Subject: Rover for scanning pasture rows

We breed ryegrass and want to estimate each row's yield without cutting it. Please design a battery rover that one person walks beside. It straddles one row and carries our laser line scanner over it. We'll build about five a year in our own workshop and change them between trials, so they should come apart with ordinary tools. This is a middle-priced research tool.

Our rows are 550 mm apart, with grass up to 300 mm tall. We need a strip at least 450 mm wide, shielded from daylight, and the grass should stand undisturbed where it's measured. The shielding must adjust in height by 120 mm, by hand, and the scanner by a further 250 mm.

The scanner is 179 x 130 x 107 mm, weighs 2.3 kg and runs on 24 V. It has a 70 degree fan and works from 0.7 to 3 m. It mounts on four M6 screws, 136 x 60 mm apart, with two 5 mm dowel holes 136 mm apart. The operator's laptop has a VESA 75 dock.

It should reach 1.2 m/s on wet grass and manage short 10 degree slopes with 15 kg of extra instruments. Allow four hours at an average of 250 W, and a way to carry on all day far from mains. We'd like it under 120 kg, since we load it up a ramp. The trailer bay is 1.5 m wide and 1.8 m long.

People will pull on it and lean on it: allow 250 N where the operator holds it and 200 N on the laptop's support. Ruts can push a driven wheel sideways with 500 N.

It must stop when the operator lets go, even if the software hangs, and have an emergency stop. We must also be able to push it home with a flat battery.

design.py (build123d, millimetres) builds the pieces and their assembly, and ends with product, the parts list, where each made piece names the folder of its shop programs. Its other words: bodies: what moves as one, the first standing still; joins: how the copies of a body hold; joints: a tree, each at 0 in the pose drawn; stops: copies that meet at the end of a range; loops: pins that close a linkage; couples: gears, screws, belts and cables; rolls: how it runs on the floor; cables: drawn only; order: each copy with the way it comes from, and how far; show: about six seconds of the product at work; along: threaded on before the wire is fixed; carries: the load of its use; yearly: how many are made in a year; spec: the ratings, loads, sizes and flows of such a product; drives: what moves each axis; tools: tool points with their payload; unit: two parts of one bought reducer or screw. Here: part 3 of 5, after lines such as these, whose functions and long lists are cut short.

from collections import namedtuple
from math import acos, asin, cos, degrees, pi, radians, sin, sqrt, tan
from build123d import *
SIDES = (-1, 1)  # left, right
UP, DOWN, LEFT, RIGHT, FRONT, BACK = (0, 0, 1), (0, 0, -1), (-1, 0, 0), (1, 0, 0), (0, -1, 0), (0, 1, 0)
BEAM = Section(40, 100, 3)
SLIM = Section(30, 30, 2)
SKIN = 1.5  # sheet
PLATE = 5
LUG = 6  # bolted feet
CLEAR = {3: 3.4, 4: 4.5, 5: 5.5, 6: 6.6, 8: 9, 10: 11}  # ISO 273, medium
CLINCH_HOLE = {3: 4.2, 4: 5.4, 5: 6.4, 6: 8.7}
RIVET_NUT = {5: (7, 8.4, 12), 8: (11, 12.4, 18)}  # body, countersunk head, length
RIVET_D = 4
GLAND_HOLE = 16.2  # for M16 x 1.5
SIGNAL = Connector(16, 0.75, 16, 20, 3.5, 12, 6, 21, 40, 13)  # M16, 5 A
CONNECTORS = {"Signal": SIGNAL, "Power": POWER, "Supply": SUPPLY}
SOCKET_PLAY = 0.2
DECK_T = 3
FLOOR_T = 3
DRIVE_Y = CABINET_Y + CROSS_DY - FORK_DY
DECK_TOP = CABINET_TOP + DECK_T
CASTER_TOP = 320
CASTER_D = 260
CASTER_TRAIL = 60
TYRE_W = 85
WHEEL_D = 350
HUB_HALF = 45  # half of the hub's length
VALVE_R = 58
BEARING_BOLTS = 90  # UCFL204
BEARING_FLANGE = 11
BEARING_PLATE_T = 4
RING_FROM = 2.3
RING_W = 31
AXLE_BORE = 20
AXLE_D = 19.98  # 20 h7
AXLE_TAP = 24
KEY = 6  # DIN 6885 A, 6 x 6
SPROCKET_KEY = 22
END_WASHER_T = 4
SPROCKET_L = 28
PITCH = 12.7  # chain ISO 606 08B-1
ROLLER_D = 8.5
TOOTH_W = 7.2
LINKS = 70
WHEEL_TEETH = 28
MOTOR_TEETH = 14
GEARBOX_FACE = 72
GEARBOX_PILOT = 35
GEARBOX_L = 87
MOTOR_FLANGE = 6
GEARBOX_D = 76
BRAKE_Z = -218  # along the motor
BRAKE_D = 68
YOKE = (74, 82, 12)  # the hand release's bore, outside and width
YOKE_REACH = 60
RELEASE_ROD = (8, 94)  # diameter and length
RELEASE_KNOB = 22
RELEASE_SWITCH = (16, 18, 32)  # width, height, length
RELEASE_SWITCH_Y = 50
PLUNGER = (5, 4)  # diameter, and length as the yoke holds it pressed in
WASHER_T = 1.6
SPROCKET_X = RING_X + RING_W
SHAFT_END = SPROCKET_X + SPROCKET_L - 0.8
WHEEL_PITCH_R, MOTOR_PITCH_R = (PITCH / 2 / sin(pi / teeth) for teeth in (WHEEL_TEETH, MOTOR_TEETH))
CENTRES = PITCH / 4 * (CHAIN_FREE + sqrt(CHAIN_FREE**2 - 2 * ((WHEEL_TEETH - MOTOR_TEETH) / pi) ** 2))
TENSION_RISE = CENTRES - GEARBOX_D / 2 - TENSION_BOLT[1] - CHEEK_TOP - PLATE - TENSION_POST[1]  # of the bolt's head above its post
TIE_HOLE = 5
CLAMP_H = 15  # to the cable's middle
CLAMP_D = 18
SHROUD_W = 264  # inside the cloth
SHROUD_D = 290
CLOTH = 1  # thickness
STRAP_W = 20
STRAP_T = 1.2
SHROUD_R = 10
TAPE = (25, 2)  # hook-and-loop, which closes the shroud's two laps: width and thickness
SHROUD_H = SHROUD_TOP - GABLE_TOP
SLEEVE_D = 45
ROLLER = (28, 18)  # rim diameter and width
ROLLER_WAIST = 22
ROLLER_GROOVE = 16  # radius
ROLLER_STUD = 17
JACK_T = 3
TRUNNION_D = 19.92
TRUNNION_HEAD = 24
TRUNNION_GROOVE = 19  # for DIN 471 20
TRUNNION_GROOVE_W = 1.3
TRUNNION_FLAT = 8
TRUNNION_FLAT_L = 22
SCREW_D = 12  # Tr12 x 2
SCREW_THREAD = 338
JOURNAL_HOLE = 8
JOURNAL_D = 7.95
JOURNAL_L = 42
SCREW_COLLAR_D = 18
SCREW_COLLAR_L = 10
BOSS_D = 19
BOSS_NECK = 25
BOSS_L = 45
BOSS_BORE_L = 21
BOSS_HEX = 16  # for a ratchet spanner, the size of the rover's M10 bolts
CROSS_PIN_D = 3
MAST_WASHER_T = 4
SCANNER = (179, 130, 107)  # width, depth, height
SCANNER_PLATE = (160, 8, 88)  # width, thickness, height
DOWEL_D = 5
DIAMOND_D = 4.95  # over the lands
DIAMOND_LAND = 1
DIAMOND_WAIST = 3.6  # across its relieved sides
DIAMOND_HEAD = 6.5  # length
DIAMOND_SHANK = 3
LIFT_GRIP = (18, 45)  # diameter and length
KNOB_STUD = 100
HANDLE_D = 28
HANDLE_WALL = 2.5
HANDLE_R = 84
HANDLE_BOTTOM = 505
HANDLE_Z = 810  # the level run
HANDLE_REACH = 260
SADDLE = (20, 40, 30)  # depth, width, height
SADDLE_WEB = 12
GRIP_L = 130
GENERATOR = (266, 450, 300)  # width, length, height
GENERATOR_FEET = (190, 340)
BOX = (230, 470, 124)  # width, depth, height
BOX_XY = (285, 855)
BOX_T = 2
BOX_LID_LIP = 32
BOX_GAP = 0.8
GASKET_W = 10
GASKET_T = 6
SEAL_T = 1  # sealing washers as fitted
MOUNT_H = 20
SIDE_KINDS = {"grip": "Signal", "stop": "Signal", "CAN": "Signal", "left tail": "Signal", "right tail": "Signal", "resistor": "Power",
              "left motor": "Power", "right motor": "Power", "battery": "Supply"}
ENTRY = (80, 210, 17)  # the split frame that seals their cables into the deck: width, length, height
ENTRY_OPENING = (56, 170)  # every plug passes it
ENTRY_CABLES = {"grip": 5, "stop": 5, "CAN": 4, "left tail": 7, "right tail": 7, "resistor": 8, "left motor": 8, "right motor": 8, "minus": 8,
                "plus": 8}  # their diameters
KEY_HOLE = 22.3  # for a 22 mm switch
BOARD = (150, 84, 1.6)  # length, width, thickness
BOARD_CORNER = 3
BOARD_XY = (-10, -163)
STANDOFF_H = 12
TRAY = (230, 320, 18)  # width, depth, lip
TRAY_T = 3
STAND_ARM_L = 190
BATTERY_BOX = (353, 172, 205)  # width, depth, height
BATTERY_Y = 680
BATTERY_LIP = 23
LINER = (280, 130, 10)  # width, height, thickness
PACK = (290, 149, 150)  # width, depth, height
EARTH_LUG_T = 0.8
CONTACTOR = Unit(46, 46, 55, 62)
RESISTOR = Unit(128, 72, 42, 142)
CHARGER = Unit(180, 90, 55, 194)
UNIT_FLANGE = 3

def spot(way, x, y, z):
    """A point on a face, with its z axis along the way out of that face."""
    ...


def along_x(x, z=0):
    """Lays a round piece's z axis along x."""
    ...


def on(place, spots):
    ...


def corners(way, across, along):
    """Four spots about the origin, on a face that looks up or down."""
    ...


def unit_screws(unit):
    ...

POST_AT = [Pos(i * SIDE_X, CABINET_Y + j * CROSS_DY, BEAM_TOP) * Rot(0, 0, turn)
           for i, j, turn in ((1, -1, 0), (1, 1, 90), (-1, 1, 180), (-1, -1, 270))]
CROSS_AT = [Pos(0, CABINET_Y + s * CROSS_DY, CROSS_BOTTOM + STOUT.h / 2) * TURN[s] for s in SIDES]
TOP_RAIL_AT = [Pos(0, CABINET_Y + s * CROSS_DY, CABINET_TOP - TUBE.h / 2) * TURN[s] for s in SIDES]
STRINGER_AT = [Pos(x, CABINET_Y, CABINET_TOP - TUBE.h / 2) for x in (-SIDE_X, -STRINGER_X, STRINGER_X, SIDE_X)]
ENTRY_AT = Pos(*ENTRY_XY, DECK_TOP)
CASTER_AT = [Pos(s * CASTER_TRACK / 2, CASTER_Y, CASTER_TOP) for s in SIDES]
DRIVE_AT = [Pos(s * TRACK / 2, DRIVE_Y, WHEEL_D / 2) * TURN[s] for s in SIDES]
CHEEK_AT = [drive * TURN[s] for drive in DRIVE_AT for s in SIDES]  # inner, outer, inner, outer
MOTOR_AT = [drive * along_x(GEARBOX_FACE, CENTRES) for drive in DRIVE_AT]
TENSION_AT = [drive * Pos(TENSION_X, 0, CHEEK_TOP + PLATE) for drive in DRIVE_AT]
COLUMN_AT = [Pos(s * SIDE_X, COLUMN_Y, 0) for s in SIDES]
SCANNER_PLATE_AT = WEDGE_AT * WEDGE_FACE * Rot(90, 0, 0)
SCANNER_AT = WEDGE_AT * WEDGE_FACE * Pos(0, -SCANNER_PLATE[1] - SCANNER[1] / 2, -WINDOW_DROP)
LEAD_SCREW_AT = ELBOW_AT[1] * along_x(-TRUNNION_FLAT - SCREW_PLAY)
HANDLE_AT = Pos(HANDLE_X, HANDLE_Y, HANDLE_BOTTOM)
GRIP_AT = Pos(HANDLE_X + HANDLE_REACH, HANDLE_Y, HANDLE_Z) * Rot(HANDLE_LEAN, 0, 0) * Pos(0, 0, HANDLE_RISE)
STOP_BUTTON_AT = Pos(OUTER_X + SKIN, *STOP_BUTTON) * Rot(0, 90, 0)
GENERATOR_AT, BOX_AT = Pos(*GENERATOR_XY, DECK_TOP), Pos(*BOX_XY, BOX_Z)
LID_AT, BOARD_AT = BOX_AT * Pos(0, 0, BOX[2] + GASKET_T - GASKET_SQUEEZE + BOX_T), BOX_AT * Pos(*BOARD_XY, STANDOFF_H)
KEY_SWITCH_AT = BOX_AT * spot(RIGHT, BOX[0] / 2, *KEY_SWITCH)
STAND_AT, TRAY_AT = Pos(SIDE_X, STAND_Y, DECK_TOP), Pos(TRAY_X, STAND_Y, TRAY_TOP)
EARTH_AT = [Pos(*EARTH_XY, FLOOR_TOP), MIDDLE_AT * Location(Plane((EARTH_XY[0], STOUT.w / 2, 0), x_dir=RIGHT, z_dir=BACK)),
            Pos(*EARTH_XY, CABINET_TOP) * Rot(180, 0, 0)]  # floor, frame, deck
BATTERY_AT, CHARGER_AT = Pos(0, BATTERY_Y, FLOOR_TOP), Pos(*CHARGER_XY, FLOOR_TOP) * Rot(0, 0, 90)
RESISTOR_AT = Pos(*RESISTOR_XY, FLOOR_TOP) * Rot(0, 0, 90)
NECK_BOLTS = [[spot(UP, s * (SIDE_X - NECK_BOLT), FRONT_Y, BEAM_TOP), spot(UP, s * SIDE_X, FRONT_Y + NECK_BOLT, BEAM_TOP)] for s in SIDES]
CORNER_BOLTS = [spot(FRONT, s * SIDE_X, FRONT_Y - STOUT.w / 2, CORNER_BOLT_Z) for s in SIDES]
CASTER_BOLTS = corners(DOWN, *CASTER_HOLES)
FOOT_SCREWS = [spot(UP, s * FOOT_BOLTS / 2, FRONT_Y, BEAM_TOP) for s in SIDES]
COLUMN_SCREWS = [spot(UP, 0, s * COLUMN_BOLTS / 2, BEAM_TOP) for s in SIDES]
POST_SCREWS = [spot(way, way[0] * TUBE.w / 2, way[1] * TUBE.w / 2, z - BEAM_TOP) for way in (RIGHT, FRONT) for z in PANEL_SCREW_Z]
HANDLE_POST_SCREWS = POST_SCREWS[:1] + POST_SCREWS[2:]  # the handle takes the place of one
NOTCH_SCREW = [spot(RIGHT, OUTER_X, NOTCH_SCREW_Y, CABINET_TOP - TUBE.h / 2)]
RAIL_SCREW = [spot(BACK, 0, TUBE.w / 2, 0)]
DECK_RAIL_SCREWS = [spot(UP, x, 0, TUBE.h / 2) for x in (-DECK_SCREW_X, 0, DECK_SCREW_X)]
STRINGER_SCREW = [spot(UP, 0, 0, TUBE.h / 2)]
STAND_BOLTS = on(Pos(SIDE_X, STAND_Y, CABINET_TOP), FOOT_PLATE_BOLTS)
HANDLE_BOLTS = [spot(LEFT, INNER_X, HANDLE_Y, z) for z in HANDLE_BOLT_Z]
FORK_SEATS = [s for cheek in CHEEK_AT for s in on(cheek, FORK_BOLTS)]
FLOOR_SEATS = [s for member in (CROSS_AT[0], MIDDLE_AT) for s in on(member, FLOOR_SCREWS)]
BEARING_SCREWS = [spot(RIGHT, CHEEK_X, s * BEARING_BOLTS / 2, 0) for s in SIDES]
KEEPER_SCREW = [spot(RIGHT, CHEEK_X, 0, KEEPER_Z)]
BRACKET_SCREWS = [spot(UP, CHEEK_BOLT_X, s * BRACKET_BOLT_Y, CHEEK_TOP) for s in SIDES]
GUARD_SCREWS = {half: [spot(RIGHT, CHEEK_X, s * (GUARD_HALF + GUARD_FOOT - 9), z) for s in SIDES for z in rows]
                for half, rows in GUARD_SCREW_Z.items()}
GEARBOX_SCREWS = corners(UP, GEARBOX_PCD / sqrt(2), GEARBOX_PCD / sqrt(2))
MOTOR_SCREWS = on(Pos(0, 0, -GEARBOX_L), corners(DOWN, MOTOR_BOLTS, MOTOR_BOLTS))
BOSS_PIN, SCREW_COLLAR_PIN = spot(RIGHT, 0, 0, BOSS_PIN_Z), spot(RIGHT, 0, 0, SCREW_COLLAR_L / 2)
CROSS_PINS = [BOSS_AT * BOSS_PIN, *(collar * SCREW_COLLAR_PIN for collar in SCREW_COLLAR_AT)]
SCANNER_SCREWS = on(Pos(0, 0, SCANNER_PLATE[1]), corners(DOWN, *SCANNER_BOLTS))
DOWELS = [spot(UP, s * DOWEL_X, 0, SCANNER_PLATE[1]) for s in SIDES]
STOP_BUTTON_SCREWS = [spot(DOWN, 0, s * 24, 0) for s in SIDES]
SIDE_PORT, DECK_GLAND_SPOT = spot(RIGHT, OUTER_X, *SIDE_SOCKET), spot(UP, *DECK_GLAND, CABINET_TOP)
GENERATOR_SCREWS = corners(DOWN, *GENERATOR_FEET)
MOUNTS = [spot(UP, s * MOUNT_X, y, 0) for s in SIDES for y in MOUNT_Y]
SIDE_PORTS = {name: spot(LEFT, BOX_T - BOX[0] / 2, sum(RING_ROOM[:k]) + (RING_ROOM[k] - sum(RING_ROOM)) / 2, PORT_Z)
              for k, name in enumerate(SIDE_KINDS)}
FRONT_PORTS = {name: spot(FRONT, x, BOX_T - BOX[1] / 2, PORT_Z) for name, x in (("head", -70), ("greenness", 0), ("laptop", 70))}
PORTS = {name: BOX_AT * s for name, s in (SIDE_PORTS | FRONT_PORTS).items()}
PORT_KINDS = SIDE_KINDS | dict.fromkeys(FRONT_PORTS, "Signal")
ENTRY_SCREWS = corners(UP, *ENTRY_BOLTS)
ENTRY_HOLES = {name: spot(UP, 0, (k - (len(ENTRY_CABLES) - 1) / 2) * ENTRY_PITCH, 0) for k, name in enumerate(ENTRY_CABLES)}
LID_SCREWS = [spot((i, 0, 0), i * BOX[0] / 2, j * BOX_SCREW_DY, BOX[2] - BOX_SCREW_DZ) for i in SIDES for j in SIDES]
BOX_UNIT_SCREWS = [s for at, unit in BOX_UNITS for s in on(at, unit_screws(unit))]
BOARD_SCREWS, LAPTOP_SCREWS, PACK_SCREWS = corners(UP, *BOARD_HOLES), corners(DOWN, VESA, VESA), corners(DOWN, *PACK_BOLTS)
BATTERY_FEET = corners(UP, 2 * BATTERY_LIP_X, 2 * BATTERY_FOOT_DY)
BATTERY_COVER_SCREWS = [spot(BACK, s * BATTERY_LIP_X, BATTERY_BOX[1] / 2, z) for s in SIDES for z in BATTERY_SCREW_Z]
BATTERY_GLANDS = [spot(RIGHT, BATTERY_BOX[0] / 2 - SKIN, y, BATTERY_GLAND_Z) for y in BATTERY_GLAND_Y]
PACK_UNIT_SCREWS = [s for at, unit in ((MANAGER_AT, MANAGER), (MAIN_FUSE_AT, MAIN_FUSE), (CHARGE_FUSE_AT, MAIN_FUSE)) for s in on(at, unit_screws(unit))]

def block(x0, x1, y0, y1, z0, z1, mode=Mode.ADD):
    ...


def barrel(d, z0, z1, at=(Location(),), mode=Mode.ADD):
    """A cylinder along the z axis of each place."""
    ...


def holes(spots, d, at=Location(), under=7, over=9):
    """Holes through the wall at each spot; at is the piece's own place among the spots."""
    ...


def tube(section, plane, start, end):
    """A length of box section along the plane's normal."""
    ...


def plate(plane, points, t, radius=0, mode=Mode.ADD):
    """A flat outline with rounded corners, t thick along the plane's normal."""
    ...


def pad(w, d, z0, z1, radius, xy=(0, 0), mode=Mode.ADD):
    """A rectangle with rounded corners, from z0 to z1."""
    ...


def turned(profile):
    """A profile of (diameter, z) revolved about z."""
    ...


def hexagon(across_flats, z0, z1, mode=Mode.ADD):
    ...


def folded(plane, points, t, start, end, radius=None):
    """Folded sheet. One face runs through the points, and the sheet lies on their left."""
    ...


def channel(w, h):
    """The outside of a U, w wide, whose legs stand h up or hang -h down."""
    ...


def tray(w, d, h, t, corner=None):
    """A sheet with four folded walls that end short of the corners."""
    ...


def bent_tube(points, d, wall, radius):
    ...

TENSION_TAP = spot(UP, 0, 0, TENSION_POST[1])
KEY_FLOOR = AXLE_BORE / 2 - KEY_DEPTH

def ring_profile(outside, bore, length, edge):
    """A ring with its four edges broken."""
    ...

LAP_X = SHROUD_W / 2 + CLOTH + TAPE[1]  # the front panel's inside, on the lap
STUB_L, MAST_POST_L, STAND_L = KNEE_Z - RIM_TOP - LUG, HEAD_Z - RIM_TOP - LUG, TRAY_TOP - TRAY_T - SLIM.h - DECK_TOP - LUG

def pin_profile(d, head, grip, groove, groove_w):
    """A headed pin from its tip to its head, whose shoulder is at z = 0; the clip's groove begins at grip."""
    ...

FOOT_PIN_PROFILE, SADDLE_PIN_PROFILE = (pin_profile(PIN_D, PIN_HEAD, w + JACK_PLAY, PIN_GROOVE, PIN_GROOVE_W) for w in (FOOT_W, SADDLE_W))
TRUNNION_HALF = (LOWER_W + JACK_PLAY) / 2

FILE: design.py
TRUNNION_PROFILE = pin_profile(TRUNNION_D, TRUNNION_HEAD, 2 * TRUNNION_HALF, TRUNNION_GROOVE, TRUNNION_GROOVE_W)
TRUNNION_CROSS = spot(RIGHT, 0, 0, TRUNNION_HALF)


def headed_pin(profile):
    turned([(0, profile[0][1]), *profile, (0, profile[-1][1])])


def make_foot_pin():
    with BuildPart() as pin:
        headed_pin(FOOT_PIN_PROFILE)
    return pin.part


def make_saddle_pin():
    with BuildPart() as pin:
        headed_pin(SADDLE_PIN_PROFILE)
    return pin.part


def trunnion_pin(bore):
    """A headed pin with two flats and a hole across them."""
    with BuildPart() as trunnion:
        headed_pin(TRUNNION_PROFILE)
        for s in SIDES:
            block(s * TRUNNION_FLAT, s * TRUNNION_D, -TRUNNION_D, TRUNNION_D, TRUNNION_HALF - TRUNNION_FLAT_L / 2,
                  TRUNNION_HALF + TRUNNION_FLAT_L / 2, Mode.SUBTRACT)
        holes([TRUNNION_CROSS], bore, under=TRUNNION_D, over=TRUNNION_D)
    return trunnion.part


def make_jack_nut():
    return trunnion_pin(SCREW_D)


def make_trunnion():
    return trunnion_pin(JOURNAL_HOLE)


SCREW_COLLAR_PROFILE = ring_profile(SCREW_COLLAR_D, SCREW_D, SCREW_COLLAR_L, 0.3)


def make_screw_collar():
    """Meets the nut at the end of its travel, so that the hand's torque stays within the screw.
    Its thread takes the nut's thrust, and its pin keeps it from turning."""
    with BuildPart() as collar:
        turned(SCREW_COLLAR_PROFILE)
        holes([SCREW_COLLAR_PIN], CROSS_PIN_D, under=SCREW_COLLAR_D, over=SCREW_COLLAR_D)
    return collar.part


BOSS_PROFILE = [(BOSS_D - 1, 0), (BOSS_D, 0.5), (BOSS_D, BOSS_L - 1), (BOSS_HEX - 0.5, BOSS_L)]


def make_drive_boss():
    """At its lowest the hood asks 440 N of the screw, and 0.5 Nm of the spanner."""
    with BuildPart() as boss:
        turned([(0, BOSS_BORE_L), (JOURNAL_HOLE, BOSS_BORE_L), (JOURNAL_HOLE, 0.5), (JOURNAL_HOLE + 1, 0), *BOSS_PROFILE, (0, BOSS_L)])
        with BuildSketch(Plane.XY.offset(BOSS_NECK)):
            Circle(BOSS_D)
            RegularPolygon(BOSS_HEX / 2, 6, major_radius=False, mode=Mode.SUBTRACT)
        extrude(amount=BOSS_L - BOSS_NECK, mode=Mode.SUBTRACT)
        holes([BOSS_PIN], CROSS_PIN_D, under=BOSS_D, over=BOSS_D)
    return boss.part


# ================================================================ handle, stand and boxes
HANDLE_PATH = [(0, 0, 0), (0, 0, HANDLE_Z - HANDLE_BOTTOM), (HANDLE_REACH, 0, HANDLE_Z - HANDLE_BOTTOM),
               tuple((HANDLE_AT.inverse() * GRIP_AT).position)]


def make_handle():
    with BuildPart() as handle:
        bent_tube(HANDLE_PATH, HANDLE_D, HANDLE_WALL, HANDLE_R)
    return handle.part


SADDLE_BOLT = spot(LEFT, 0, 0, 0)


def make_handle_saddle():
    depth, w, h = SADDLE
    with BuildPart() as saddle:
        block(0, depth, -w / 2, w / 2, -h / 2, h / 2)
        barrel(HANDLE_D, -h, h, [Pos(SADDLE_WEB + HANDLE_D / 2, 0, 0)], Mode.SUBTRACT)
        holes([SADDLE_BOLT], 8, under=depth)
    return saddle.part


def make_stand_post():
    with BuildPart() as post:
        tube(SLIM, Plane.XY, 0, STAND_L)
    return post.part


def make_stand_arm():
    with BuildPart() as arm:
        tube(SLIM, Plane.YZ, -STAND_ARM_L / 2, STAND_ARM_L / 2)
    return arm.part


def make_laptop_tray():
    with BuildPart() as shelf:
        tray(TRAY[0], TRAY[1], -TRAY[2], TRAY_T)
        holes(LAPTOP_SCREWS, CLEAR[4])
    return shelf.part


def make_control_box():
    w, d, h = BOX
    with BuildPart() as box:
        folded(Plane.XZ, channel(w, h), BOX_T, BOX_T - d / 2, d / 2 - BOX_T)
        for name, kind in SIDE_KINDS.items():
            holes([SIDE_PORTS[name]], CONNECTORS[kind].mount + SOCKET_PLAY)
        holes(MOUNTS, CLEAR[5])
        holes(LID_SCREWS, CLINCH_HOLE[5])
        holes(BOX_UNIT_SCREWS, CLINCH_HOLE[4], BOX_AT)
        holes(on(Pos(*BOARD_XY, 0), BOARD_SCREWS), CLINCH_HOLE[3])
        holes([KEY_SWITCH_AT], KEY_HOLE, BOX_AT)
    return box.part


def make_box_back():
    """Welded in all round, so that the box is tight."""
    w, d, h = BOX
    with BuildPart() as end:
        block(-w / 2, w / 2, d / 2 - BOX_T, d / 2, 0, h)
        fillet(end.edges().filter_by(Axis.Y).group_by(Axis.Z)[0], 2 * BOX_T)
    return end.part


def make_box_front():
    with BuildPart() as end:
        add(make_box_back(), rotation=(0, 0, 180))
        holes(FRONT_PORTS.values(), GLAND_HOLE)
    return end.part


def make_control_lid():
    """Its lips are free at the corners, and spring over the box."""
    with BuildPart() as lid:
        tray(BOX[0] + 2 * BOX_T, BOX[1] + 2 * (BOX_T + BOX_GAP), -BOX_LID_LIP, BOX_T)
        holes(on(BOX_AT, LID_SCREWS), CLEAR[5], LID_AT)
    return lid.part


def make_lid_gasket():
    """The box's rim squeezes it by a third."""
    w, d, _ = BOX
    with BuildPart() as gasket:
        pad(w - 1, d, 0, GASKET_T, 2)
        pad(w - 2 * GASKET_W, d - 2 * GASKET_W, 0, GASKET_T, 5, mode=Mode.SUBTRACT)
    return gasket.part


def make_controller_board():
    with BuildPart() as board:
        pad(BOARD[0], BOARD[1], 0, BOARD[2], BOARD_CORNER)
        holes(BOARD_SCREWS, 3.2)
    return board.part


def make_battery_box():
    """Open at the top and the back: with the cover off and its four screws out from below, the pack slides back and out at the left."""
    w, d, h = BATTERY_BOX
    x, gap = w / 2 - SKIN, 2 * SKIN + 0.5
    with BuildPart() as box:
        folded(Plane.XY, [(w / 2 + BATTERY_LIP, d / 2), (x, d / 2), (x, SKIN - d / 2), (-x, SKIN - d / 2), (-x, d / 2),
                          (-w / 2 - BATTERY_LIP, d / 2)], SKIN, gap, h)
        for s in SIDES:
            folded(Plane.XZ, [(s * x, gap), (s * x, 0), (s * (w / 2 + BATTERY_LIP), 0)][::s], SKIN, 10 - d / 2, d / 2 - 10)
        holes(BATTERY_FEET, CLEAR[5])
        holes(BATTERY_COVER_SCREWS, CLINCH_HOLE[5])
        holes(BATTERY_GLANDS, GLAND_HOLE, BATTERY_AT)
    return box.part


def make_battery_cover():
    w, d, h = BATTERY_BOX
    with BuildPart() as cover:
        folded(Plane.YZ, [(d / 2 + SKIN, 2), (d / 2 + SKIN, h + 2 * SKIN), (-d / 2 - 2 * SKIN, h + 2 * SKIN), (-d / 2 - 2 * SKIN, h - 15)], SKIN,
               -w / 2 - BATTERY_LIP, w / 2 + BATTERY_LIP)
        holes(BATTERY_COVER_SCREWS, CLEAR[5])
    return cover.part


def make_liner():
    with BuildPart() as liner:
        pad(LINER[0], LINER[1], 0, LINER[2], 5)
    return liner.part


# ================================================================ bought units
def tyre(d, seat):
    """A pneumatic tyre about z, on a rim of the seat's diameter."""
    with BuildSketch(Plane.XZ) as section:
        with Locations(((d + seat) / 4, 0)):
            Rectangle((d - seat) / 2, TYRE_W)
        fillet(section.vertices().group_by(Axis.X)[-1], 32)
        chamfer(section.vertices().group_by(Axis.X)[0], 12)
    revolve(section.sketch, Axis.Z)


def rim(seat, hub, half, bore):
    """A pressed steel rim about z, on a hub that reaches half to each side."""
    side = [(bore, half - 0.5), (bore + 1, half), (hub, half), (hub, 4), (seat - 8, 4), (seat - 8, 30), (seat, 30)]
    turned(side + [(d, -z) for d, z in reversed(side)])


def keyway(z0, z1):
    block(0, AXLE_BORE / 2 + 2.8, -KEY / 2, KEY / 2, z0, z1, Mode.SUBTRACT)


def make_drive_tyre():
    with BuildPart() as wheel:
        tyre(WHEEL_D, 160)
        for s in SIDES:
            with Locations((0, 0, s * 28)), PolarLocations(WHEEL_D / 2, 18, start_angle=5 * s):
                Box(36, 20, 40, mode=Mode.SUBTRACT)
    return wheel.part


def make_drive_rim():
    with BuildPart() as wheel:
        rim(160, 40, HUB_HALF, AXLE_BORE)
        keyway(-HUB_HALF, HUB_HALF)
        barrel(8, -32, 0, [Pos(VALVE_R, 0, 0)])  # valve
    return wheel.part


def make_caster_tyre():
    with BuildPart() as wheel:
        tyre(CASTER_D, 110)
        with BuildSketch(Plane.XZ), Locations((CASTER_D / 2, 0)), GridLocations(0, 14, 1, 4):
            Rectangle(10, 4)
        revolve(axis=Axis.Z, mode=Mode.SUBTRACT)
    return wheel.part


def make_caster_rim():
    with BuildPart() as wheel:
        rim(110, 42, 46.8, 20)
    return wheel.part


def make_caster_plate():
    with BuildPart() as top:
        pad(135, 108, -PLATE, 0, 8)
        turned([(0, -PLATE), (84, -PLATE), (76, -22), (20, -22), (20, -47), (46, -47), (46, -52), (0, -52)])  # upper race, king pin, lower race
        holes(CASTER_BOLTS, CLEAR[10], over=PLATE)
    return top.part


def make_caster_fork():
    axle = CASTER_D / 2 - CASTER_TOP
    with BuildPart() as fork:
        with BuildSketch(Plane.YZ.offset(47), Plane.YZ.offset(-51)):
            with BuildLine():
                Polyline((CASTER_TRAIL - 18, axle - 8), (-42, -62), (-42, -40), (52, -40), (CASTER_TRAIL + 19, axle + 4))
                RadiusArc((CASTER_TRAIL + 19, axle + 4), (CASTER_TRAIL - 18, axle - 8), 20)
            make_face()
        extrude(amount=4, dir=RIGHT)
        block(-51, 51, -42, 52, -46.9, -40)
        barrel(76, -40, -22.1)
        barrel(20.1, -47, -22, mode=Mode.SUBTRACT)
        bolt = [Pos(0, CASTER_TRAIL, axle) * along_x(0)]
        barrel(19.9, -51, 51, bolt)
        with BuildSketch(Plane.YZ.offset(51), Plane.YZ.offset(-59)), Locations((CASTER_TRAIL, axle)):
            RegularPolygon(11, 6)
        extrude(amount=8)
    return fork.part

def make_bearing_housing():
    """UCFL204, with its outer ring."""
    with BuildPart() as housing:
        plate(Plane.XY, [(0, -72), (34, 0), (0, 72), (-34, 0)], BEARING_FLANGE, 11)
        barrel(60, 0, 25.5)
        barrel(29.1, 0, 26, mode=Mode.SUBTRACT)
        barrel(36.2, 9.9, 20.1, mode=Mode.SUBTRACT)
        holes([spot(UP, 0, s * BEARING_BOLTS / 2, 0) for s in SIDES], 12, over=BEARING_FLANGE)
    return housing.part


def make_bearing_ring():
    with BuildPart() as ring:
        barrel(29, RING_FROM, RING_FROM + RING_W)
        barrel(36, 10, 20)
        barrel(AXLE_BORE, 0, 40, mode=Mode.SUBTRACT)
    return ring.part


def make_key(length):
    with BuildPart() as key:
        with BuildSketch(Plane.YZ.offset(KEY_FLOOR)):
            SlotOverall(length, KEY, rotation=90)
        extrude(amount=KEY)
    return key.part


def make_sprocket(teeth, hub):
    """Teeth from z = 0, a gap and the keyway toward +x."""
    radius, seat, flank = PITCH / 2 / sin(pi / teeth), ROLLER_D / 2 + 0.2, radians(25)
    rollers = [Vector(radius, 0).rotate(Axis.Z, 360 * k / teeth) for k in range(teeth + 2)]
    with BuildPart() as sprocket:
        with BuildSketch():
            with BuildLine():
                for a, b, c in zip(rollers, rollers[1:], rollers[2:]):
                    along, out, reach = (b - a).normalized(), (a + b).normalized(), PITCH - seat
                    tips = [b + (out * sin(flank) - along * cos(flank)) * reach, a + (out * sin(flank) + along * cos(flank)) * reach]
                    RadiusArc(a + along * seat, tips[0], -reach)
                    Line(*tips)
                    RadiusArc(tips[1], b - along * seat, -reach)
                    ThreePointArc(b - along * seat, b - b.normalized() * seat, b + (c - b).normalized() * seat)
            make_face()
        extrude(amount=TOOTH_W)
        barrel(hub, 0, SPROCKET_L)
        barrel(AXLE_BORE, 0, SPROCKET_L, mode=Mode.SUBTRACT)
        keyway(0, SPROCKET_L)
    return sprocket.part


def chain_rollers():
    """The rollers' centres, with the wheel's sprocket at the origin and the motor's at -x."""
    lean = asin((WHEEL_PITCH_R - MOTOR_PITCH_R) / CENTRES)
    wrap_wheel, wrap_motor = WHEEL_TEETH * (pi / 2 + lean) / (2 * pi), MOTOR_TEETH * (pi / 2 - lean) / (2 * pi)
    leave = Vector(-sin(lean), cos(lean)) * WHEEL_PITCH_R
    meet = Vector(-CENTRES, 0) + Vector(-sin(lean), cos(lean)) * MOTOR_PITCH_R
    half = []
    for k in range(LINKS // 2 + 1):
        if k <= wrap_wheel:
            half.append(Vector(WHEEL_PITCH_R, 0).rotate(Axis.Z, 360 * k / WHEEL_TEETH))
        elif LINKS / 2 - k <= wrap_motor:
            half.append(Vector(-CENTRES, 0) + Vector(-MOTOR_PITCH_R, 0).rotate(Axis.Z, -360 * (LINKS / 2 - k) / MOTOR_TEETH))
        else:
            half.append(leave + (meet - leave) * ((k - wrap_wheel) / (LINKS / 2 - wrap_wheel - wrap_motor)))
    return half + [Vector(p.X, -p.Y) for p in half[-2:0:-1]]


def make_chain():
    rollers, inner = chain_rollers(), 7.75
    with BuildPart() as chain:
        with BuildSketch(Plane.XY.offset(inner / 2), Plane.XY.offset(-inner / 2 - 3)):
            with Locations(*rollers):
                Circle(5.9)
            with Locations(*(Location((a + b) / 2, -(b - a).get_signed_angle(Vector(1, 0), Vector(0, 0, 1)))
                             for a, b in zip(rollers, rollers[1:] + rollers[:1]))):
                Rectangle(PITCH - 4, 8)
        extrude(amount=3)
        with Locations(*rollers):
            Cylinder(ROLLER_D / 2, inner)
    return chain.part


# The gearmotor's parts lie along z, with the mounting face at z = 0 and their terminals toward -x.
def make_gearbox():
    with BuildPart() as case:
        pad(80, 80, -14, 0, 10)
        barrel(GEARBOX_D, 14 - GEARBOX_L, -14)
        pad(80, 80, -GEARBOX_L, 14 - GEARBOX_L, 6)
        barrel(GEARBOX_PILOT, 0, 4)
        barrel(25.1, -42, 4, mode=Mode.SUBTRACT)
        barrel(60, -66, -42, mode=Mode.SUBTRACT)
        barrel(24.1, -GEARBOX_L, -66, mode=Mode.SUBTRACT)
        barrel(34.1, -81.1, -72.9, mode=Mode.SUBTRACT)
        holes(GEARBOX_SCREWS, 6, under=13)
        holes(MOTOR_SCREWS, 5, under=13)
    return case.part


def motor_shaft(z0, z1, mode=Mode.ADD):
    """The 10 mm shaft's end, with its flat."""
    with BuildSketch(Plane.XY.offset(z0)) as section:
        Circle(5)
        with Locations((5, 0)):
            Rectangle(2, 10, mode=Mode.SUBTRACT)
    extrude(section.sketch, amount=z1 - z0, mode=mode)


def make_sun_shaft():
    with BuildPart() as sun:
        barrel(24, 1 - GEARBOX_L, -66)
        barrel(34, -81, -73)
        motor_shaft(-GEARBOX_L, -69, Mode.SUBTRACT)
    return sun.part


def make_output_shaft():
    start, end = SPROCKET_X - GEARBOX_FACE, SHAFT_END - GEARBOX_FACE
    with BuildPart() as shaft:
        turned([(0, -65.9), (58, -65.9), (58, -42.1), (25, -42.1), (25, start), (AXLE_D, start), (AXLE_D, end - 1), (AXLE_D - 2, end), (8, end),
                (8, end - AXLE_TAP), (0, end - AXLE_TAP)])
        with Locations((0, 0, start + SPROCKET_L / 2 - 0.5)):
            add(make_key(SPROCKET_KEY))
    return shaft.part


def make_motor_stator():
    with BuildPart() as stator:
        turned([(10.1, -87), (76, -87), (80, -91), (80, -198), (76, -202), (10.1, -202), (10.1, -190), (53, -190), (53, -99), (10.1, -99)])
        pad(80, 80, -GEARBOX_L - MOTOR_FLANGE, -GEARBOX_L, 6)
        barrel(10.1, -99, -GEARBOX_L, mode=Mode.SUBTRACT)
        holes(MOTOR_SCREWS, CLEAR[5])
        block(-60, -36, -18, 18, -170, -124)
    return stator.part


def make_motor_rotor():
    with BuildPart() as rotor:
        barrel(10, -252, -GEARBOX_L)
        motor_shaft(-GEARBOX_L, -70)
        barrel(52, -165, -99.1)
        barrel(28, -189.9, -165)
    return rotor.part


YOKE_PIVOTS = [spot((s, 0, 0), s * BRAKE_D / 2, 0, BRAKE_Z) for s in SIDES]


def make_brake():
    with BuildPart() as brake:
        barrel(BRAKE_D, -234, -202)
        barrel(10.1, -234, -202, mode=Mode.SUBTRACT)
        block(-7, 7, -BRAKE_D / 2 - 8, 2 - BRAKE_D / 2, BRAKE_Z - 8, BRAKE_Z + 8)
        holes(YOKE_PIVOTS, 6.1, under=8)
    return brake.part


def make_release_yoke():
    """The brake's hand release, which stays over centre in either position."""
    bore, outside, width = YOKE
    with BuildPart() as yoke:
        barrel(outside, BRAKE_Z - width / 2, BRAKE_Z + width / 2)
        barrel(bore, BRAKE_Z - width, BRAKE_Z + width, mode=Mode.SUBTRACT)
        block(-outside, outside, -outside, -width / 2, BRAKE_Z - width, BRAKE_Z + width, Mode.SUBTRACT)
        barrel(6, -7.9, (bore - BRAKE_D) / 2 + 1, YOKE_PIVOTS)
        block(-7, 7, bore / 2 + 1, YOKE_REACH, BRAKE_Z - width / 2, BRAKE_Z + width / 2)
        holes([spot(BACK, 0, YOKE_REACH, BRAKE_Z)], 6, under=12)
    return yoke.part


def make_release_switch():
    """On its bracket from the brake. The yoke holds it closed, and it opens in the first 2 of the yoke's 10 mm, before the brake lets go."""
    (w, h, length), (d, reach) = RELEASE_SWITCH, PLUNGER
    face = BRAKE_Z + YOKE[2] / 2 + reach
    with BuildPart() as switch:
        block(-w / 2, w / 2, RELEASE_SWITCH_Y - h / 2, RELEASE_SWITCH_Y + h / 2, face, face + length)
        block(-w / 2, w / 2, 0, RELEASE_SWITCH_Y, face, face + PLATE)
        barrel(BRAKE_D, face, face + PLATE, mode=Mode.SUBTRACT)
        barrel(d, face - reach, face, [Pos(0, RELEASE_SWITCH_Y, 0)])
    return switch.part


def make_release_handle():
    """A lever handle with a ball knob, which stands out through the rear panel."""
    d, length = RELEASE_ROD
    with BuildPart() as handle:
        barrel(6, -9, 0)
        barrel(d, 0, length + 4)
        with Locations((0, 0, length + RELEASE_KNOB / 2)):
            Sphere(RELEASE_KNOB / 2)
    return handle.part


def make_roller():
    """About the column's middle, at z = 0."""
    (d, width), groove = ROLLER, ROLLER_GROOVE
    with BuildPart() as roller:
        with BuildSketch(Plane.XZ):
            Polygon((5, -width / 2), (d / 2, -width / 2), (d / 2, width / 2), (5, width / 2), align=None)
            with Locations((ROLLER_WAIST / 2 + groove, 0)):
                Circle(groove, mode=Mode.SUBTRACT)
        revolve(axis=Axis.Z)
    return roller.part


def make_roller_stud():
    """With the bearings' inner rings; its shoulder is at z = 0."""
    near, far = (SLEEVE_D / 2 + s * (ROLLER[1] / 2 + 0.05) for s in SIDES)
    with BuildPart() as stud:
        turned([(0, far + 1), (12, far + 1), (12, far), (9.96, far), (9.96, near), (12, near), (12, 0), *shank(8, ROLLER_STUD)])
        hexagon(13, 0, 4)
    return stud.part


def make_lift_grip():
    d, length = LIFT_GRIP
    with BuildPart() as grip:
        turned([(0, length), (d - 4, length), (d, length - 2), (d, 8), (12, 3), (12, 0), *shank(5, 10)])
    return grip.part


def make_encoder():
    with BuildPart() as encoder:
        barrel(52, -258, -234)
        barrel(10.1, -254, -234, mode=Mode.SUBTRACT)
        block(-36, -24, -8, 8, -253, -239)
    return encoder.part


def make_lead_screw():
    """From its shoulder: the thread toward -z, the journal toward +z."""
    with BuildPart() as screw:
        turned([(0, -SCREW_THREAD), (SCREW_D - 3, -SCREW_THREAD), (SCREW_D, 1.5 - SCREW_THREAD), (SCREW_D, 0), (JOURNAL_D, 0),
                (JOURNAL_D, JOURNAL_L - 0.5), (JOURNAL_D - 1, JOURNAL_L), (0, JOURNAL_L)])
        holes(CROSS_PINS, CROSS_PIN_D, LEAD_SCREW_AT)
    return screw.part


def make_knob():
    """A star knob on a long M8 stud, whose tip is at the origin."""
    with BuildPart() as knob:
        barrel(8, 0, KNOB_STUD)
        barrel(16, KNOB_STUD, KNOB_STUD + 10)
        barrel(36, KNOB_STUD + 10, KNOB_STUD + 24)
        with Locations((0, 0, KNOB_STUD + 17)), PolarLocations(21, 6):
            Cylinder(6, 14, mode=Mode.SUBTRACT)
    return knob.part


def make_scanner():
    w, d, h = SCANNER
    with BuildPart() as scanner:
        pad(w, d, 0, h, 6)
        pad(130, 36, 0, 3, 4, mode=Mode.SUBTRACT)  # window
        block(-113, -w / 2, -25, 45, 25, 65)  # terminal hood
        holes(on(SCANNER_PLATE_AT, SCANNER_SCREWS), 6, SCANNER_AT, under=11)
        holes(on(SCANNER_PLATE_AT, DOWELS), DOWEL_D + 0.03, SCANNER_AT)
    return scanner.part


def make_unit(unit, fins=0):
    """A cased unit on two flanges."""
    with BuildPart() as case:
        pad(unit.screws + 12, min(unit.w, 60), 0, UNIT_FLANGE, 3)
        pad(unit.l, unit.w, 0, unit.h, 4)
        holes(unit_screws(unit), CLEAR[4])
        if fins:
            with Locations((0, 0, unit.h)), GridLocations(unit.l / (fins + 1), 0, fins, 1):
                Box(3, unit.w / 2, 10, mode=Mode.SUBTRACT)
    return case.part


def make_contactor():
    with BuildPart() as contactor:
        add(make_unit(CONTACTOR))
        barrel(8, CONTACTOR.h, CONTACTOR.h + 10, [Pos(s * 12, 0, 0) for s in SIDES])
    return contactor.part


def make_pack():
    w, d, h = PACK
    with BuildPart() as pack:
        pad(w, d, 0, h, 8)
        holes(PACK_SCREWS, 6, under=15)
        holes(PACK_UNIT_SCREWS, 4, BATTERY_AT, under=10)
        barrel(16, h, h + 22, [Pos(x, -58, 0) for x in (-60, 0)])  # terminals
        pad(26, 10, h, h + 6, 2, (-105, -58))  # socket for the cells' taps and the thermistor
    return pack.part


def make_generator():
    w, d, h = GENERATOR
    with BuildPart() as shell:
        plate(Plane.XZ.offset(6 - d / 2), [(-w / 2, 14), (w / 2, 14), (w / 2, 190), (w / 2 - 30, h), (30 - w / 2, h), (-w / 2, 190)], d - 12, 42)
        fillet(shell.faces().filter_by(Axis.Y).edges(), 22)
        with BuildSketch(Plane.YZ), Locations((20, h)):
            RectangleRounded(280, 140, 56)
            with Locations((0, 18)):
                SlotOverall(180, 44, mode=Mode.SUBTRACT)
        grip = extrude(amount=34, both=True, mode=Mode.PRIVATE)
        add(grip.fillet(12, grip.faces().filter_by(Axis.X).edges()))
        barrel(36, 0, 24, corners(UP, *GENERATOR_FEET))
        holes(GENERATOR_SCREWS, 6, under=18)
    return shell.part


def make_generator_panel():
    """The louvred end panel, on the face at y = 0."""
    with BuildPart() as panel:
        plate(Plane.XZ, [(-104, 42), (104, 42), (106, 180), (88, 252), (-88, 252), (-106, 180)], 6, 20)
        for z in range(130, 220, 20):
            block(-70, 70, -6, -4, z - 4, z + 4, Mode.SUBTRACT)
    return panel.part


def make_fuel_cap():
    with BuildPart() as cap:
        barrel(60, 0, 42)
        fillet(cap.edges().group_by(Axis.Z)[-1], 14)
    return cap.part


def make_laptop():
    """Its screen faces the operator, toward +x."""
    with BuildPart() as laptop:
        pad(205, 290, 0, 24, 10)
        pad(110, 250, 22, 24, 4, (-20, 0), Mode.SUBTRACT)
        with Locations(Pos(-95, 0, 18) * Rot(0, -15, 0)):
            Box(12, 280, 130, align=(Align.CENTER, Align.CENTER, Align.MIN))
        holes(LAPTOP_SCREWS, 4, under=10)
    return laptop.part


def make_grip():
    """Slides over the handle's end, at z = 0: clamp collar, hold-to-run lever and thumb stick."""
    with BuildPart() as grip:
        turned([(HANDLE_D, -GRIP_L), (42, -GRIP_L), (42, 16 - GRIP_L), (35, 18 - GRIP_L), (35, -6), (42, -2), (42, 14), (22, 18), (22, 28), (0, 28),
                (0, 0), (HANDLE_D, 0)])
        plate(Plane.YZ.offset(-7), [(-19, 10), (-36, 6), (-46, -95), (-39, -95), (-30, -4), (-19, -2)], 14)
    return grip.part


def make_stop_box():
    with BuildPart() as box:
        pad(68, 68, 0, 36, 8)
        holes(STOP_BUTTON_SCREWS, 4, under=12)
    return box.part


def make_stop_button():
    with BuildPart() as button:
        turned([(0, 36), (28, 36), (28, 46), (40, 48), (40, 56), (30, 61), (0, 62)])
    return button.part


def make_key_switch():
    """22 mm, with its contact block; the panel's face is at z = 0."""
    with BuildPart() as switch:
        turned([(0, -45), (20, -45), (20, -14), (22, -14), (22, 0), (29, 0), (29, 10), (18, 14), (0, 14)])
        block(-10, 10, -1, 1, 14, 34)
    return switch.part


def make_aerial():
    with BuildPart() as aerial:
        turned([(0, -10), (12, -10), (12, 0), (22, 0), (22, 8), (16, 14), (13, 56), (8, 60), (0, 60)])
    return aerial.part


def make_whip():
    with BuildPart() as whip:
        turned([(0, -14), (8, -14), (8, 0), (18, 0), (18, 14), (9, 22), (8, 120), (4, 126), (3, 205), (0, 205)])
    return whip.part


def make_strap():
    x, y, lap = SHROUD_W / 2 + CLOTH, SHROUD_D / 2 + CLOTH, TAPE[0] / 2
    side = [(x, -y), (LAP_X + CLOTH, -lap - 3), (LAP_X + CLOTH, lap + 1), (x, y)]
    with BuildSketch() as girth:
        Polygon(*side, *((-u, v) for u, v in reversed(side)), align=None)
        fillet([v for v in girth.vertices() if abs(v.Y) > y / 2], SHROUD_R + CLOTH)
    with BuildPart() as strap:
        extrude(offset(girth.sketch, STRAP_T, kind=Kind.INTERSECTION, mode=Mode.PRIVATE), amount=STRAP_W, dir=UP)
        extrude(girth.sketch, amount=STRAP_W, dir=UP, mode=Mode.SUBTRACT)
        block(-15, 15, y, y + 6, -2, STRAP_W + 2)  # buckle
    return strap.part


def make_tape():
    with BuildPart() as tape:
        block(LAP_X - TAPE[1], LAP_X, -TAPE[0] / 2, TAPE[0] / 2, 0, SHROUD_H)
    return tape.part


BARB = [(0, 0), (TIE_HOLE, 0), (TIE_HOLE, -SKIN), (TIE_HOLE + 1, -SKIN), (TIE_HOLE - 2, -6), (0, -6)]


def make_cable_clamp():
    """A push-mount clamp on the face at z = 0, closed round a cable along y."""
    ring = Pos(0, 0, CLAMP_H) * Rot(90, 0, 0)
    with BuildPart() as clamp:
        turned(BARB)
        barrel(CLAMP_D, 0, 2)
        block(-4, 4, -6, 6, 0, CLAMP_H)
        barrel(CLAMP_D, -7, 7, [ring])
        barrel(8.4, -7, 7, [ring], Mode.SUBTRACT)
    return clamp.part


def make_tie():
    """A push-mount cable tie on the face at z = 0, its loop round a cable along x, its tail toward +y."""
    with BuildPart() as tie:
        turned(BARB)
        block(-4, 4, -7, 7, 0, 2)
        barrel(11, -2.5, 2.5, [along_x(0, 7)])
        block(-2.5, 2.5, 4, 68, 6.4, 7.6)
        barrel(8.4, -3, 3, [along_x(0, 7)], Mode.SUBTRACT)
    return tie.part


def make_plug(section):
    """A ribbed plug for the end of a box section."""
    with BuildPart() as plug:
        pad(section.w, section.h, 0, 3, 1)
        block(section.wall - section.w / 2, section.w / 2 - section.wall, section.wall - section.h / 2, section.h / 2 - section.wall, -10, 0)
    return plug.part


def make_round_plug(d, wall, bore=0):
    """A soft plug whose ribs press into the end of a round tube; with a bore it is a bush for a cable."""
    core, rib = d - 2 * wall - 0.4, d - 2 * wall + 0.8
    with BuildPart() as plug:
        turned([(bore, -12), *(point for z in (-12, -8, -4) for point in ((core, z), (rib, z + 2), (rib, z + 3), (core, z + 3))), (core, 0), (d, 0),
                (d - 4, 4), (bore, 4)])
    return plug.part


def make_mount():
    with BuildPart() as mount:
        barrel(22, 0, MOUNT_H)
        barrel(5, 0, 9, [Location(), Pos(0, 0, MOUNT_H - 9)], Mode.SUBTRACT)
    return mount.part


# ================================================================ standard parts
def shank(d, length):
    lead = min(0.12 * d, 0.6)
    return [(d, 0), (d, lead - length), (d - 2 * lead, -length), (0, -length)]


def make_cap_screw(d, length):
    head, key = {5: (8.5, 4), 6: (10, 5), 8: (13, 6)}[d]
    with BuildPart() as screw:
        turned([(0, d), (0.9 * head, d), (head, 0.9 * d), (head, 0), *shank(d, length)])
        hexagon(key, 0.45 * d, d, Mode.SUBTRACT)
    return screw.part


def make_button_screw(d, length):
    head, key = {3: (5.7, 2), 4: (7.6, 2.5), 5: (9.5, 3)}[d]
    h = 0.55 * d
    with BuildPart() as screw:
        turned([(0, h), (0.45 * head, h), (0.9 * head, 0.4 * h), (head, 0.15 * h), (head, 0), *shank(d, length)])
        hexagon(key, 0.35 * h, h, Mode.SUBTRACT)
    return screw.part


def make_hex_bolt(d, length):
    across_flats, h = {6: (10, 4), 8: (13, 5.3), 10: (16, 6.4)}[d]
    with BuildPart() as bolt:
        turned([(0, 0), *shank(d, length)])
        hexagon(across_flats, 0, h)
    return bolt.part


def make_ring(bore, outside, length):
    """A washer, or a coiled pin as fitted."""
    with BuildPart() as ring:
        turned([(bore, 0), (outside, 0), (outside, length), (bore, length)])
    return ring.part


def make_earth_lug():
    with BuildPart() as lug:
        barrel(10, 0, EARTH_LUG_T)
        block(0, 9, -2, 2, 0, EARTH_LUG_T)
        block(7, 15, -2, 2, 0, 4)
        holes([Location()], 5.3)
    return lug.part


def make_set_screw():
    with BuildPart() as screw:
        turned([(0, 0), *shank(6, 8)])
        hexagon(3, -3, 0, Mode.SUBTRACT)
    return screw.part


def make_nut(d, across_flats, h, collar=0):
    with BuildPart() as nut:
        hexagon(across_flats, 0, h)
        if collar:
            barrel(0.9 * across_flats, h, h + collar)
        barrel(d, 0, h + collar, mode=Mode.SUBTRACT)
    return nut.part


def make_rivet_nut(d):
    body, head, length = RIVET_NUT[d]
    with BuildPart() as nut:
        turned([(d, 0), (head, 0), (body, (body - head) / 2), (body, 0.5 - length), (body - 1, -length), (d, -length)])
    return nut.part


def make_clinch_nut(d):
    # Clinch nuts and standoffs hold by the sheet that the press drives into their undercut, which isn't drawn
    body, h = {4: (7.9, 2), 5: (8.7, 2), 6: (11, 4)}[d]
    with BuildPart() as nut:
        turned([(d, h), (body, h), (body, 0), (CLINCH_HOLE[d], 0), (CLINCH_HOLE[d], -0.9), (d, -0.9)])
    return nut.part


BLIND_DEPTH = 7


def make_blind_nut(d):
    """A clinch nut with a closed end."""
    with BuildPart() as nut:
        add(make_clinch_nut(d))
        barrel(d + 1.4, 1, BLIND_DEPTH + 2.5)
        barrel(d, 0, BLIND_DEPTH, mode=Mode.SUBTRACT)
    return nut.part


def make_standoff():
    with BuildPart() as standoff:
        barrel(CLINCH_HOLE[3], 0, STANDOFF_H)
        barrel(3, STANDOFF_H - BLIND_DEPTH, STANDOFF_H, mode=Mode.SUBTRACT)
    return standoff.part


def make_rivet():
    grip = 2 * SKIN
    with BuildPart() as rivet:
        turned([(0, 2.4), (4.5, 1.7), (7, 0), (RIVET_D, 0), (RIVET_D, -grip), (7, -grip), (4.5, -grip - 1.7), (0, -grip - 2.4)])
    return rivet.part


def make_dowel(d, length):
    with BuildPart() as dowel:
        turned([(0, 0), (0.8 * d, 0), (d, 0.1 * d), (d, length - 0.1 * d), (0.8 * d, length), (0, length)])
    return dowel.part


def make_diamond_pin():
    """A round shank, and a head that is relieved to two lands, on its y axis."""
    shank, top, lead = SCANNER_PLATE[1], SCANNER_PLATE[1] + DIAMOND_HEAD, 0.5
    land = sqrt(DIAMOND_D**2 - DIAMOND_LAND**2) / 2
    with BuildPart() as pin:
        turned([(0, 0), (DIAMOND_SHANK - 2 * lead, 0), (DIAMOND_SHANK, lead), (DIAMOND_SHANK, shank), (DIAMOND_D, shank), (DIAMOND_D, top - lead),
                (DIAMOND_D - 2 * lead, top), (0, top)])
        for s in SIDES:
            relief = [(DIAMOND_LAND / 2, land), (DIAMOND_WAIST / 2, 0), (DIAMOND_LAND / 2, -land), (DOWEL_D, -DOWEL_D), (DOWEL_D, DOWEL_D)]
            plate(Plane.XY.offset(shank), [(s * x, y) for x, y in relief], DIAMOND_HEAD, mode=Mode.SUBTRACT)
    return pin.part


def make_clip(bore, outside, t, mouth, taper=0):
    """A retaining ring, open toward +x and tapering toward its mouth."""
    with BuildPart() as clip:
        barrel(outside, 0, t, [Pos(-taper, 0, 0)])
        barrel(bore, 0, t, mode=Mode.SUBTRACT)
        block(0, outside, -mouth / 2, mouth / 2, 0, t, Mode.SUBTRACT)
    return clip.part


def make_gland():
    # Its rubber insert closes on the cable; drawn as an open bore
    with BuildPart() as gland:
        turned([(10, -8), (16, -8), (16, 0), (15.2, 0), (15.2, 5.5), (21.2, 5.5), (21.2, 19), (15.2, 25), (10, 25)])
        hexagon(19, 0, 3.5)
        barrel(10, -8, 25, mode=Mode.SUBTRACT)
    return gland.part


def make_bulkhead_socket(size):
    # Each is keyed to its own plug; key, contacts and seal aren't drawn
    with BuildPart() as socket:
        barrel(size.mount, -size.back, 0)
        hexagon(size.hexagon, 0, size.flange)
        barrel(size.thread, size.flange, size.flange + size.nose)
    return socket.part


def make_cable_plug(size):
    grip, body = 2 * size.ring / 3, size.ring - 3
    with BuildPart() as plug:
        turned([(0, size.nose + 1), (size.thread, size.nose + 1), (size.thread, 0), (size.ring, 0), (size.ring, grip), (body, grip + 2),
                (body, size.length - 8), (size.tail, size.length), (0, size.length)])
    return plug.part


def make_cable_entry():
    # Its two halves, their split inserts and its gasket are drawn as one
    w, length, h = ENTRY
    with BuildPart() as frame:
        pad(w, length, 0, PLATE, 6)
        pad(w - 4, ENTRY_OPENING[1] + 10, 0, h, 4)
        holes(ENTRY_SCREWS, CLEAR[5])
        for name, d in ENTRY_CABLES.items():
            holes([ENTRY_HOLES[name]], d + 0.5, over=h)
    return frame.part


# ================================================================ fastenings
# Every screw without a lock nut is set with medium thread locker.
# At each spot the screw's head bears grip above the face. A rivet nut sits in the face; any other nut lies under it by the host's thickness.
Fixing = namedtuple("Fixing", "screw grip spots nut under host", defaults=(None, 0, None))
BUTTONS = M3X6, M4X6, M4X8, M4X10, M5X8, M5X10, M5X16 = [f"Button screw {size}"
                                                         for size in ("M3x6", "M4x6", "M4x8", "M4x10", "M5x8", "M5x10", "M5x16")]
CAPS = M5X12, M6X16, M8X16, M8X25, M8X30, M8X55, M8X130 = [f"Cap screw {size}"
                                                           for size in ("M5x12", "M6x16", "M8x16", "M8x25", "M8x30", "M8x55", "M8x130")]
BOLTS = HEX_M6X16, M8X45, M10X25, M10X35 = [f"Hex bolt {size}" for size in ("M6x16", "M8x45", "M10x25", "M10x35")]
RIVET_5, RIVET_8, CLINCH_4, CLINCH_5, CLINCH_6 = "Rivet nut M5", "Rivet nut M8", "Clinch nut M4", "Clinch nut M5", "Clinch nut M6"
BLIND_4, BLIND_5, LOCK_8, LOCK_10, GLAND, GLAND_NUT = "Blind nut M4", "Blind nut M5", "Lock nut M8", "Lock nut M10", "Cable gland", "Gland nut"
SOCKET_NUTS = {"Signal": GLAND_NUT, "Power": "Socket nut M25", "Supply": "Socket nut M40"}
POSTS = ["Handle post-1", "Cabinet post-1", "Cabinet post-2", "Cabinet post-3"]
MEMBERS = ["Cross member-1", "Middle member-1", "Rear member-1"]
RIM_ENDS, RIM_SIDES = ["Front rim-1", "Rear rim-1"], ["Left rim-1", "Right rim-1"]
END_WALLS, SIDE_WALLS = ["End wall-1", "Tail wall-1"], ["Side wall-1", "Side wall-2"]

FIXINGS = [
    *(("neck", Fixing(M8X25, LUG, [NECK_BOLTS[k][j]], RIVET_8, 0, host)) for k in (0, 1)
      for j, host in enumerate(("Front beam-1", f"Side rail-{k + 1}"))),
    ("corner", Fixing(M8X16, 0, CORNER_BOLTS)),
    ("caster", Fixing(M10X25, PLATE, [s for caster in CASTER_AT for s in on(caster, CASTER_BOLTS)], LOCK_10, LUG)),
    ("jack foot", Fixing(M5X16, JACK_T, FOOT_SCREWS, RIVET_5, 0, "Front beam-1")),
    *(("column", Fixing(M8X130, LUG, on(column, COLUMN_SCREWS), LOCK_8, BEAM.h + LUG)) for column in COLUMN_AT),
    ("panel", Fixing(M5X16, SKIN, on(POST_AT[0], HANDLE_POST_SCREWS), RIVET_5, 0, POSTS[0])),
    ("panel", Fixing(M5X16, SKIN, NOTCH_SCREW, RIVET_5, 0, "Stand stringer-1")),
    *(("panel", Fixing(M5X16, SKIN, on(post, POST_SCREWS), RIVET_5, 0, host)) for post, host in zip(POST_AT[1:], POSTS[1:])),
    *(("panel", Fixing(M5X16, SKIN, on(rail, RAIL_SCREW), RIVET_5, 0, host))
      for rail, host in zip(CROSS_AT + TOP_RAIL_AT, (*MEMBERS[::2], "Top rail-1", "Top rail-2"))),
    *(("deck", Fixing(M5X16, DECK_T, on(rail, DECK_RAIL_SCREWS), RIVET_5, 0, f"Top rail-{k + 1}")) for k, rail in enumerate(TOP_RAIL_AT)),
    *(("deck", Fixing(M5X16, DECK_T, on(rail, STRINGER_SCREW), RIVET_5, 0, f"Stringer-{k + 1}")) for k, rail in enumerate(STRINGER_AT[:3])),
    *(("floor", Fixing(M5X16, FLOOR_T, [s], RIVET_5, 0, MEMBERS[s.position.Y > BATTERY_Y])) for s in FLOOR_SEATS),
    *(("fork", Fixing(M8X25, PLATE, [s], RIVET_8, 0, MEMBERS[1 + (s.position.Y > DRIVE_Y)])) for s in FORK_SEATS),
    ("stand washers", Fixing("Large washer", DECK_T + LUG, STAND_BOLTS)),
    ("stand", Fixing(M8X25, DECK_T + LUG + MAST_WASHER_T, STAND_BOLTS, RIVET_8, 0, "Stand stringer-1")),
    ("handle washers", Fixing("Large washer", 0, HANDLE_BOLTS)),
    ("handle", Fixing(M8X55, MAST_WASHER_T, HANDLE_BOLTS)),
    *((f"bearing {k + 1}", Fixing(M10X35, BEARING_FLANGE, on(cheek, BEARING_SCREWS), LOCK_10, PLATE + BEARING_PLATE_T))
      for k, cheek in enumerate(CHEEK_AT)),
    *((f"keeper {k + 1}", Fixing(M6X16, 0, on(cheek, KEEPER_SCREW), CLINCH_6, PLATE + BEARING_PLATE_T, f"Bearing plate-{k + 1}"))
      for k, cheek in enumerate(CHEEK_AT)),
    *((f"bracket {k + 1}", Fixing(M6X16, PLATE, on(cheek, BRACKET_SCREWS), CLINCH_6, PLATE, f"Fork cheek-{k + 1}"))
      for k, cheek in enumerate(CHEEK_AT)),
    *((f"{half} guard {k + 1}", Fixing(M5X10, SKIN, on(drive, spots), CLINCH_5, PLATE, f"Fork cheek-{2 * k + 2}"))
      for k, drive in enumerate(DRIVE_AT) for half, spots in GUARD_SCREWS.items()),
    *((f"jam nut {k + 1}", Fixing("Thin nut M8", 0, [post * TENSION_TAP])) for k, post in enumerate(TENSION_AT)),
    *((f"tension {k + 1}", Fixing(M8X45, TENSION_RISE, [post * TENSION_TAP])) for k, post in enumerate(TENSION_AT)),
    # hexagon heads, so that a spanner reaches them behind the chain to set its tension
    *((f"washers {k + 1}", Fixing("Washer", PLATE, on(motor, GEARBOX_SCREWS))) for k, motor in enumerate(MOTOR_AT)),
    *((f"gearbox {k + 1}", Fixing(HEX_M6X16, PLATE + WASHER_T, on(motor, GEARBOX_SCREWS))) for k, motor in enumerate(MOTOR_AT)),
    *((f"motor {k + 1}", Fixing(M5X16, MOTOR_FLANGE, on(motor, MOTOR_SCREWS))) for k, motor in enumerate(MOTOR_AT)),
    *((f"{shaft} {k + 1}", Fixing(M8X25, END_WASHER_T, [drive * along_x(SPROCKET_X + SPROCKET_L, z)])) for k, drive in enumerate(DRIVE_AT)
      for shaft, z in (("axle", 0), ("output", CENTRES))),
    ("pack", Fixing(M6X16, FLOOR_T, on(BATTERY_AT, PACK_SCREWS))),
    # Each earth lug lies on a spot that is masked for coating, and is sealed with jointing compound.
    ("floor earth", Fixing(M5X8, EARTH_LUG_T, EARTH_AT[:1], CLINCH_5, FLOOR_T, "Cabinet floor-1")),
    ("frame earth", Fixing(M5X16, EARTH_LUG_T, EARTH_AT[1:2], RIVET_5, 0, "Middle member-1")),
    ("deck earth", Fixing(M5X10, EARTH_LUG_T, EARTH_AT[2:], BLIND_5, DECK_T, "Deck-1")),
    ("pack units", Fixing(M4X10, UNIT_FLANGE, PACK_UNIT_SCREWS)),
    ("battery box", Fixing(M5X8, SKIN, on(BATTERY_AT, BATTERY_FEET), CLINCH_5, FLOOR_T, "Cabinet floor-1")),
    ("battery cover", Fixing(M5X8, SKIN, on(BATTERY_AT, BATTERY_COVER_SCREWS), CLINCH_5, SKIN, "Battery box-1")),
    ("battery glands", Fixing(GLAND, SKIN, BATTERY_GLANDS, GLAND_NUT)),
    ("charger", Fixing(M4X8, UNIT_FLANGE, on(CHARGER_AT, unit_screws(CHARGER)), CLINCH_4, FLOOR_T, "Cabinet floor-1")),
    ("resistor", Fixing(M4X8, UNIT_FLANGE, on(RESISTOR_AT, unit_screws(RESISTOR)), CLINCH_4, FLOOR_T, "Cabinet floor-1")),
    ("stop box", Fixing(M4X10, SKIN, on(STOP_BUTTON_AT, STOP_BUTTON_SCREWS))),
    ("side socket", Fixing("Signal socket", SKIN, [SIDE_PORT], GLAND_NUT)),
    ("side plug", Fixing("Signal plug", SKIN + SIGNAL.flange, [SIDE_PORT])),
    ("deck gland", Fixing(GLAND, DECK_T, [DECK_GLAND_SPOT], GLAND_NUT)),
    ("entry", Fixing(M5X16, PLATE, on(ENTRY_AT, ENTRY_SCREWS), CLINCH_5, DECK_T, "Deck-1")),
    ("generator", Fixing(M6X16, DECK_T, on(GENERATOR_AT, GENERATOR_SCREWS))),
    ("mounts", Fixing(M5X10, DECK_T, [Pos(*BOX_XY, DECK_TOP) * s * Rot(180, 0, 0) for s in MOUNTS])),
    ("box seals", Fixing("Sealing washer", BOX_T, on(BOX_AT, MOUNTS))),
    ("box", Fixing(M5X10, BOX_T + SEAL_T, on(BOX_AT, MOUNTS))),
    *(("box sockets", Fixing(f"{kind} socket", BOX_T, [PORTS[name]], SOCKET_NUTS[kind])) for name, kind in PORT_KINDS.items()),
    *(("box plugs", Fixing(f"{kind} plug", BOX_T + CONNECTORS[kind].flange, [PORTS[name]])) for name, kind in PORT_KINDS.items()),
    ("box units", Fixing(M4X10, UNIT_FLANGE, BOX_UNIT_SCREWS, BLIND_4, BOX_T, "Control box-1")),
    ("board", Fixing(M3X6, BOARD[2], on(BOARD_AT, BOARD_SCREWS))),
    ("lid", Fixing(M5X10, BOX_T, on(BOX_AT, LID_SCREWS), BLIND_5, BOX_T, "Control box-1")),
    ("laptop", Fixing(M4X10, TRAY_T, on(TRAY_AT, LAPTOP_SCREWS))),
]
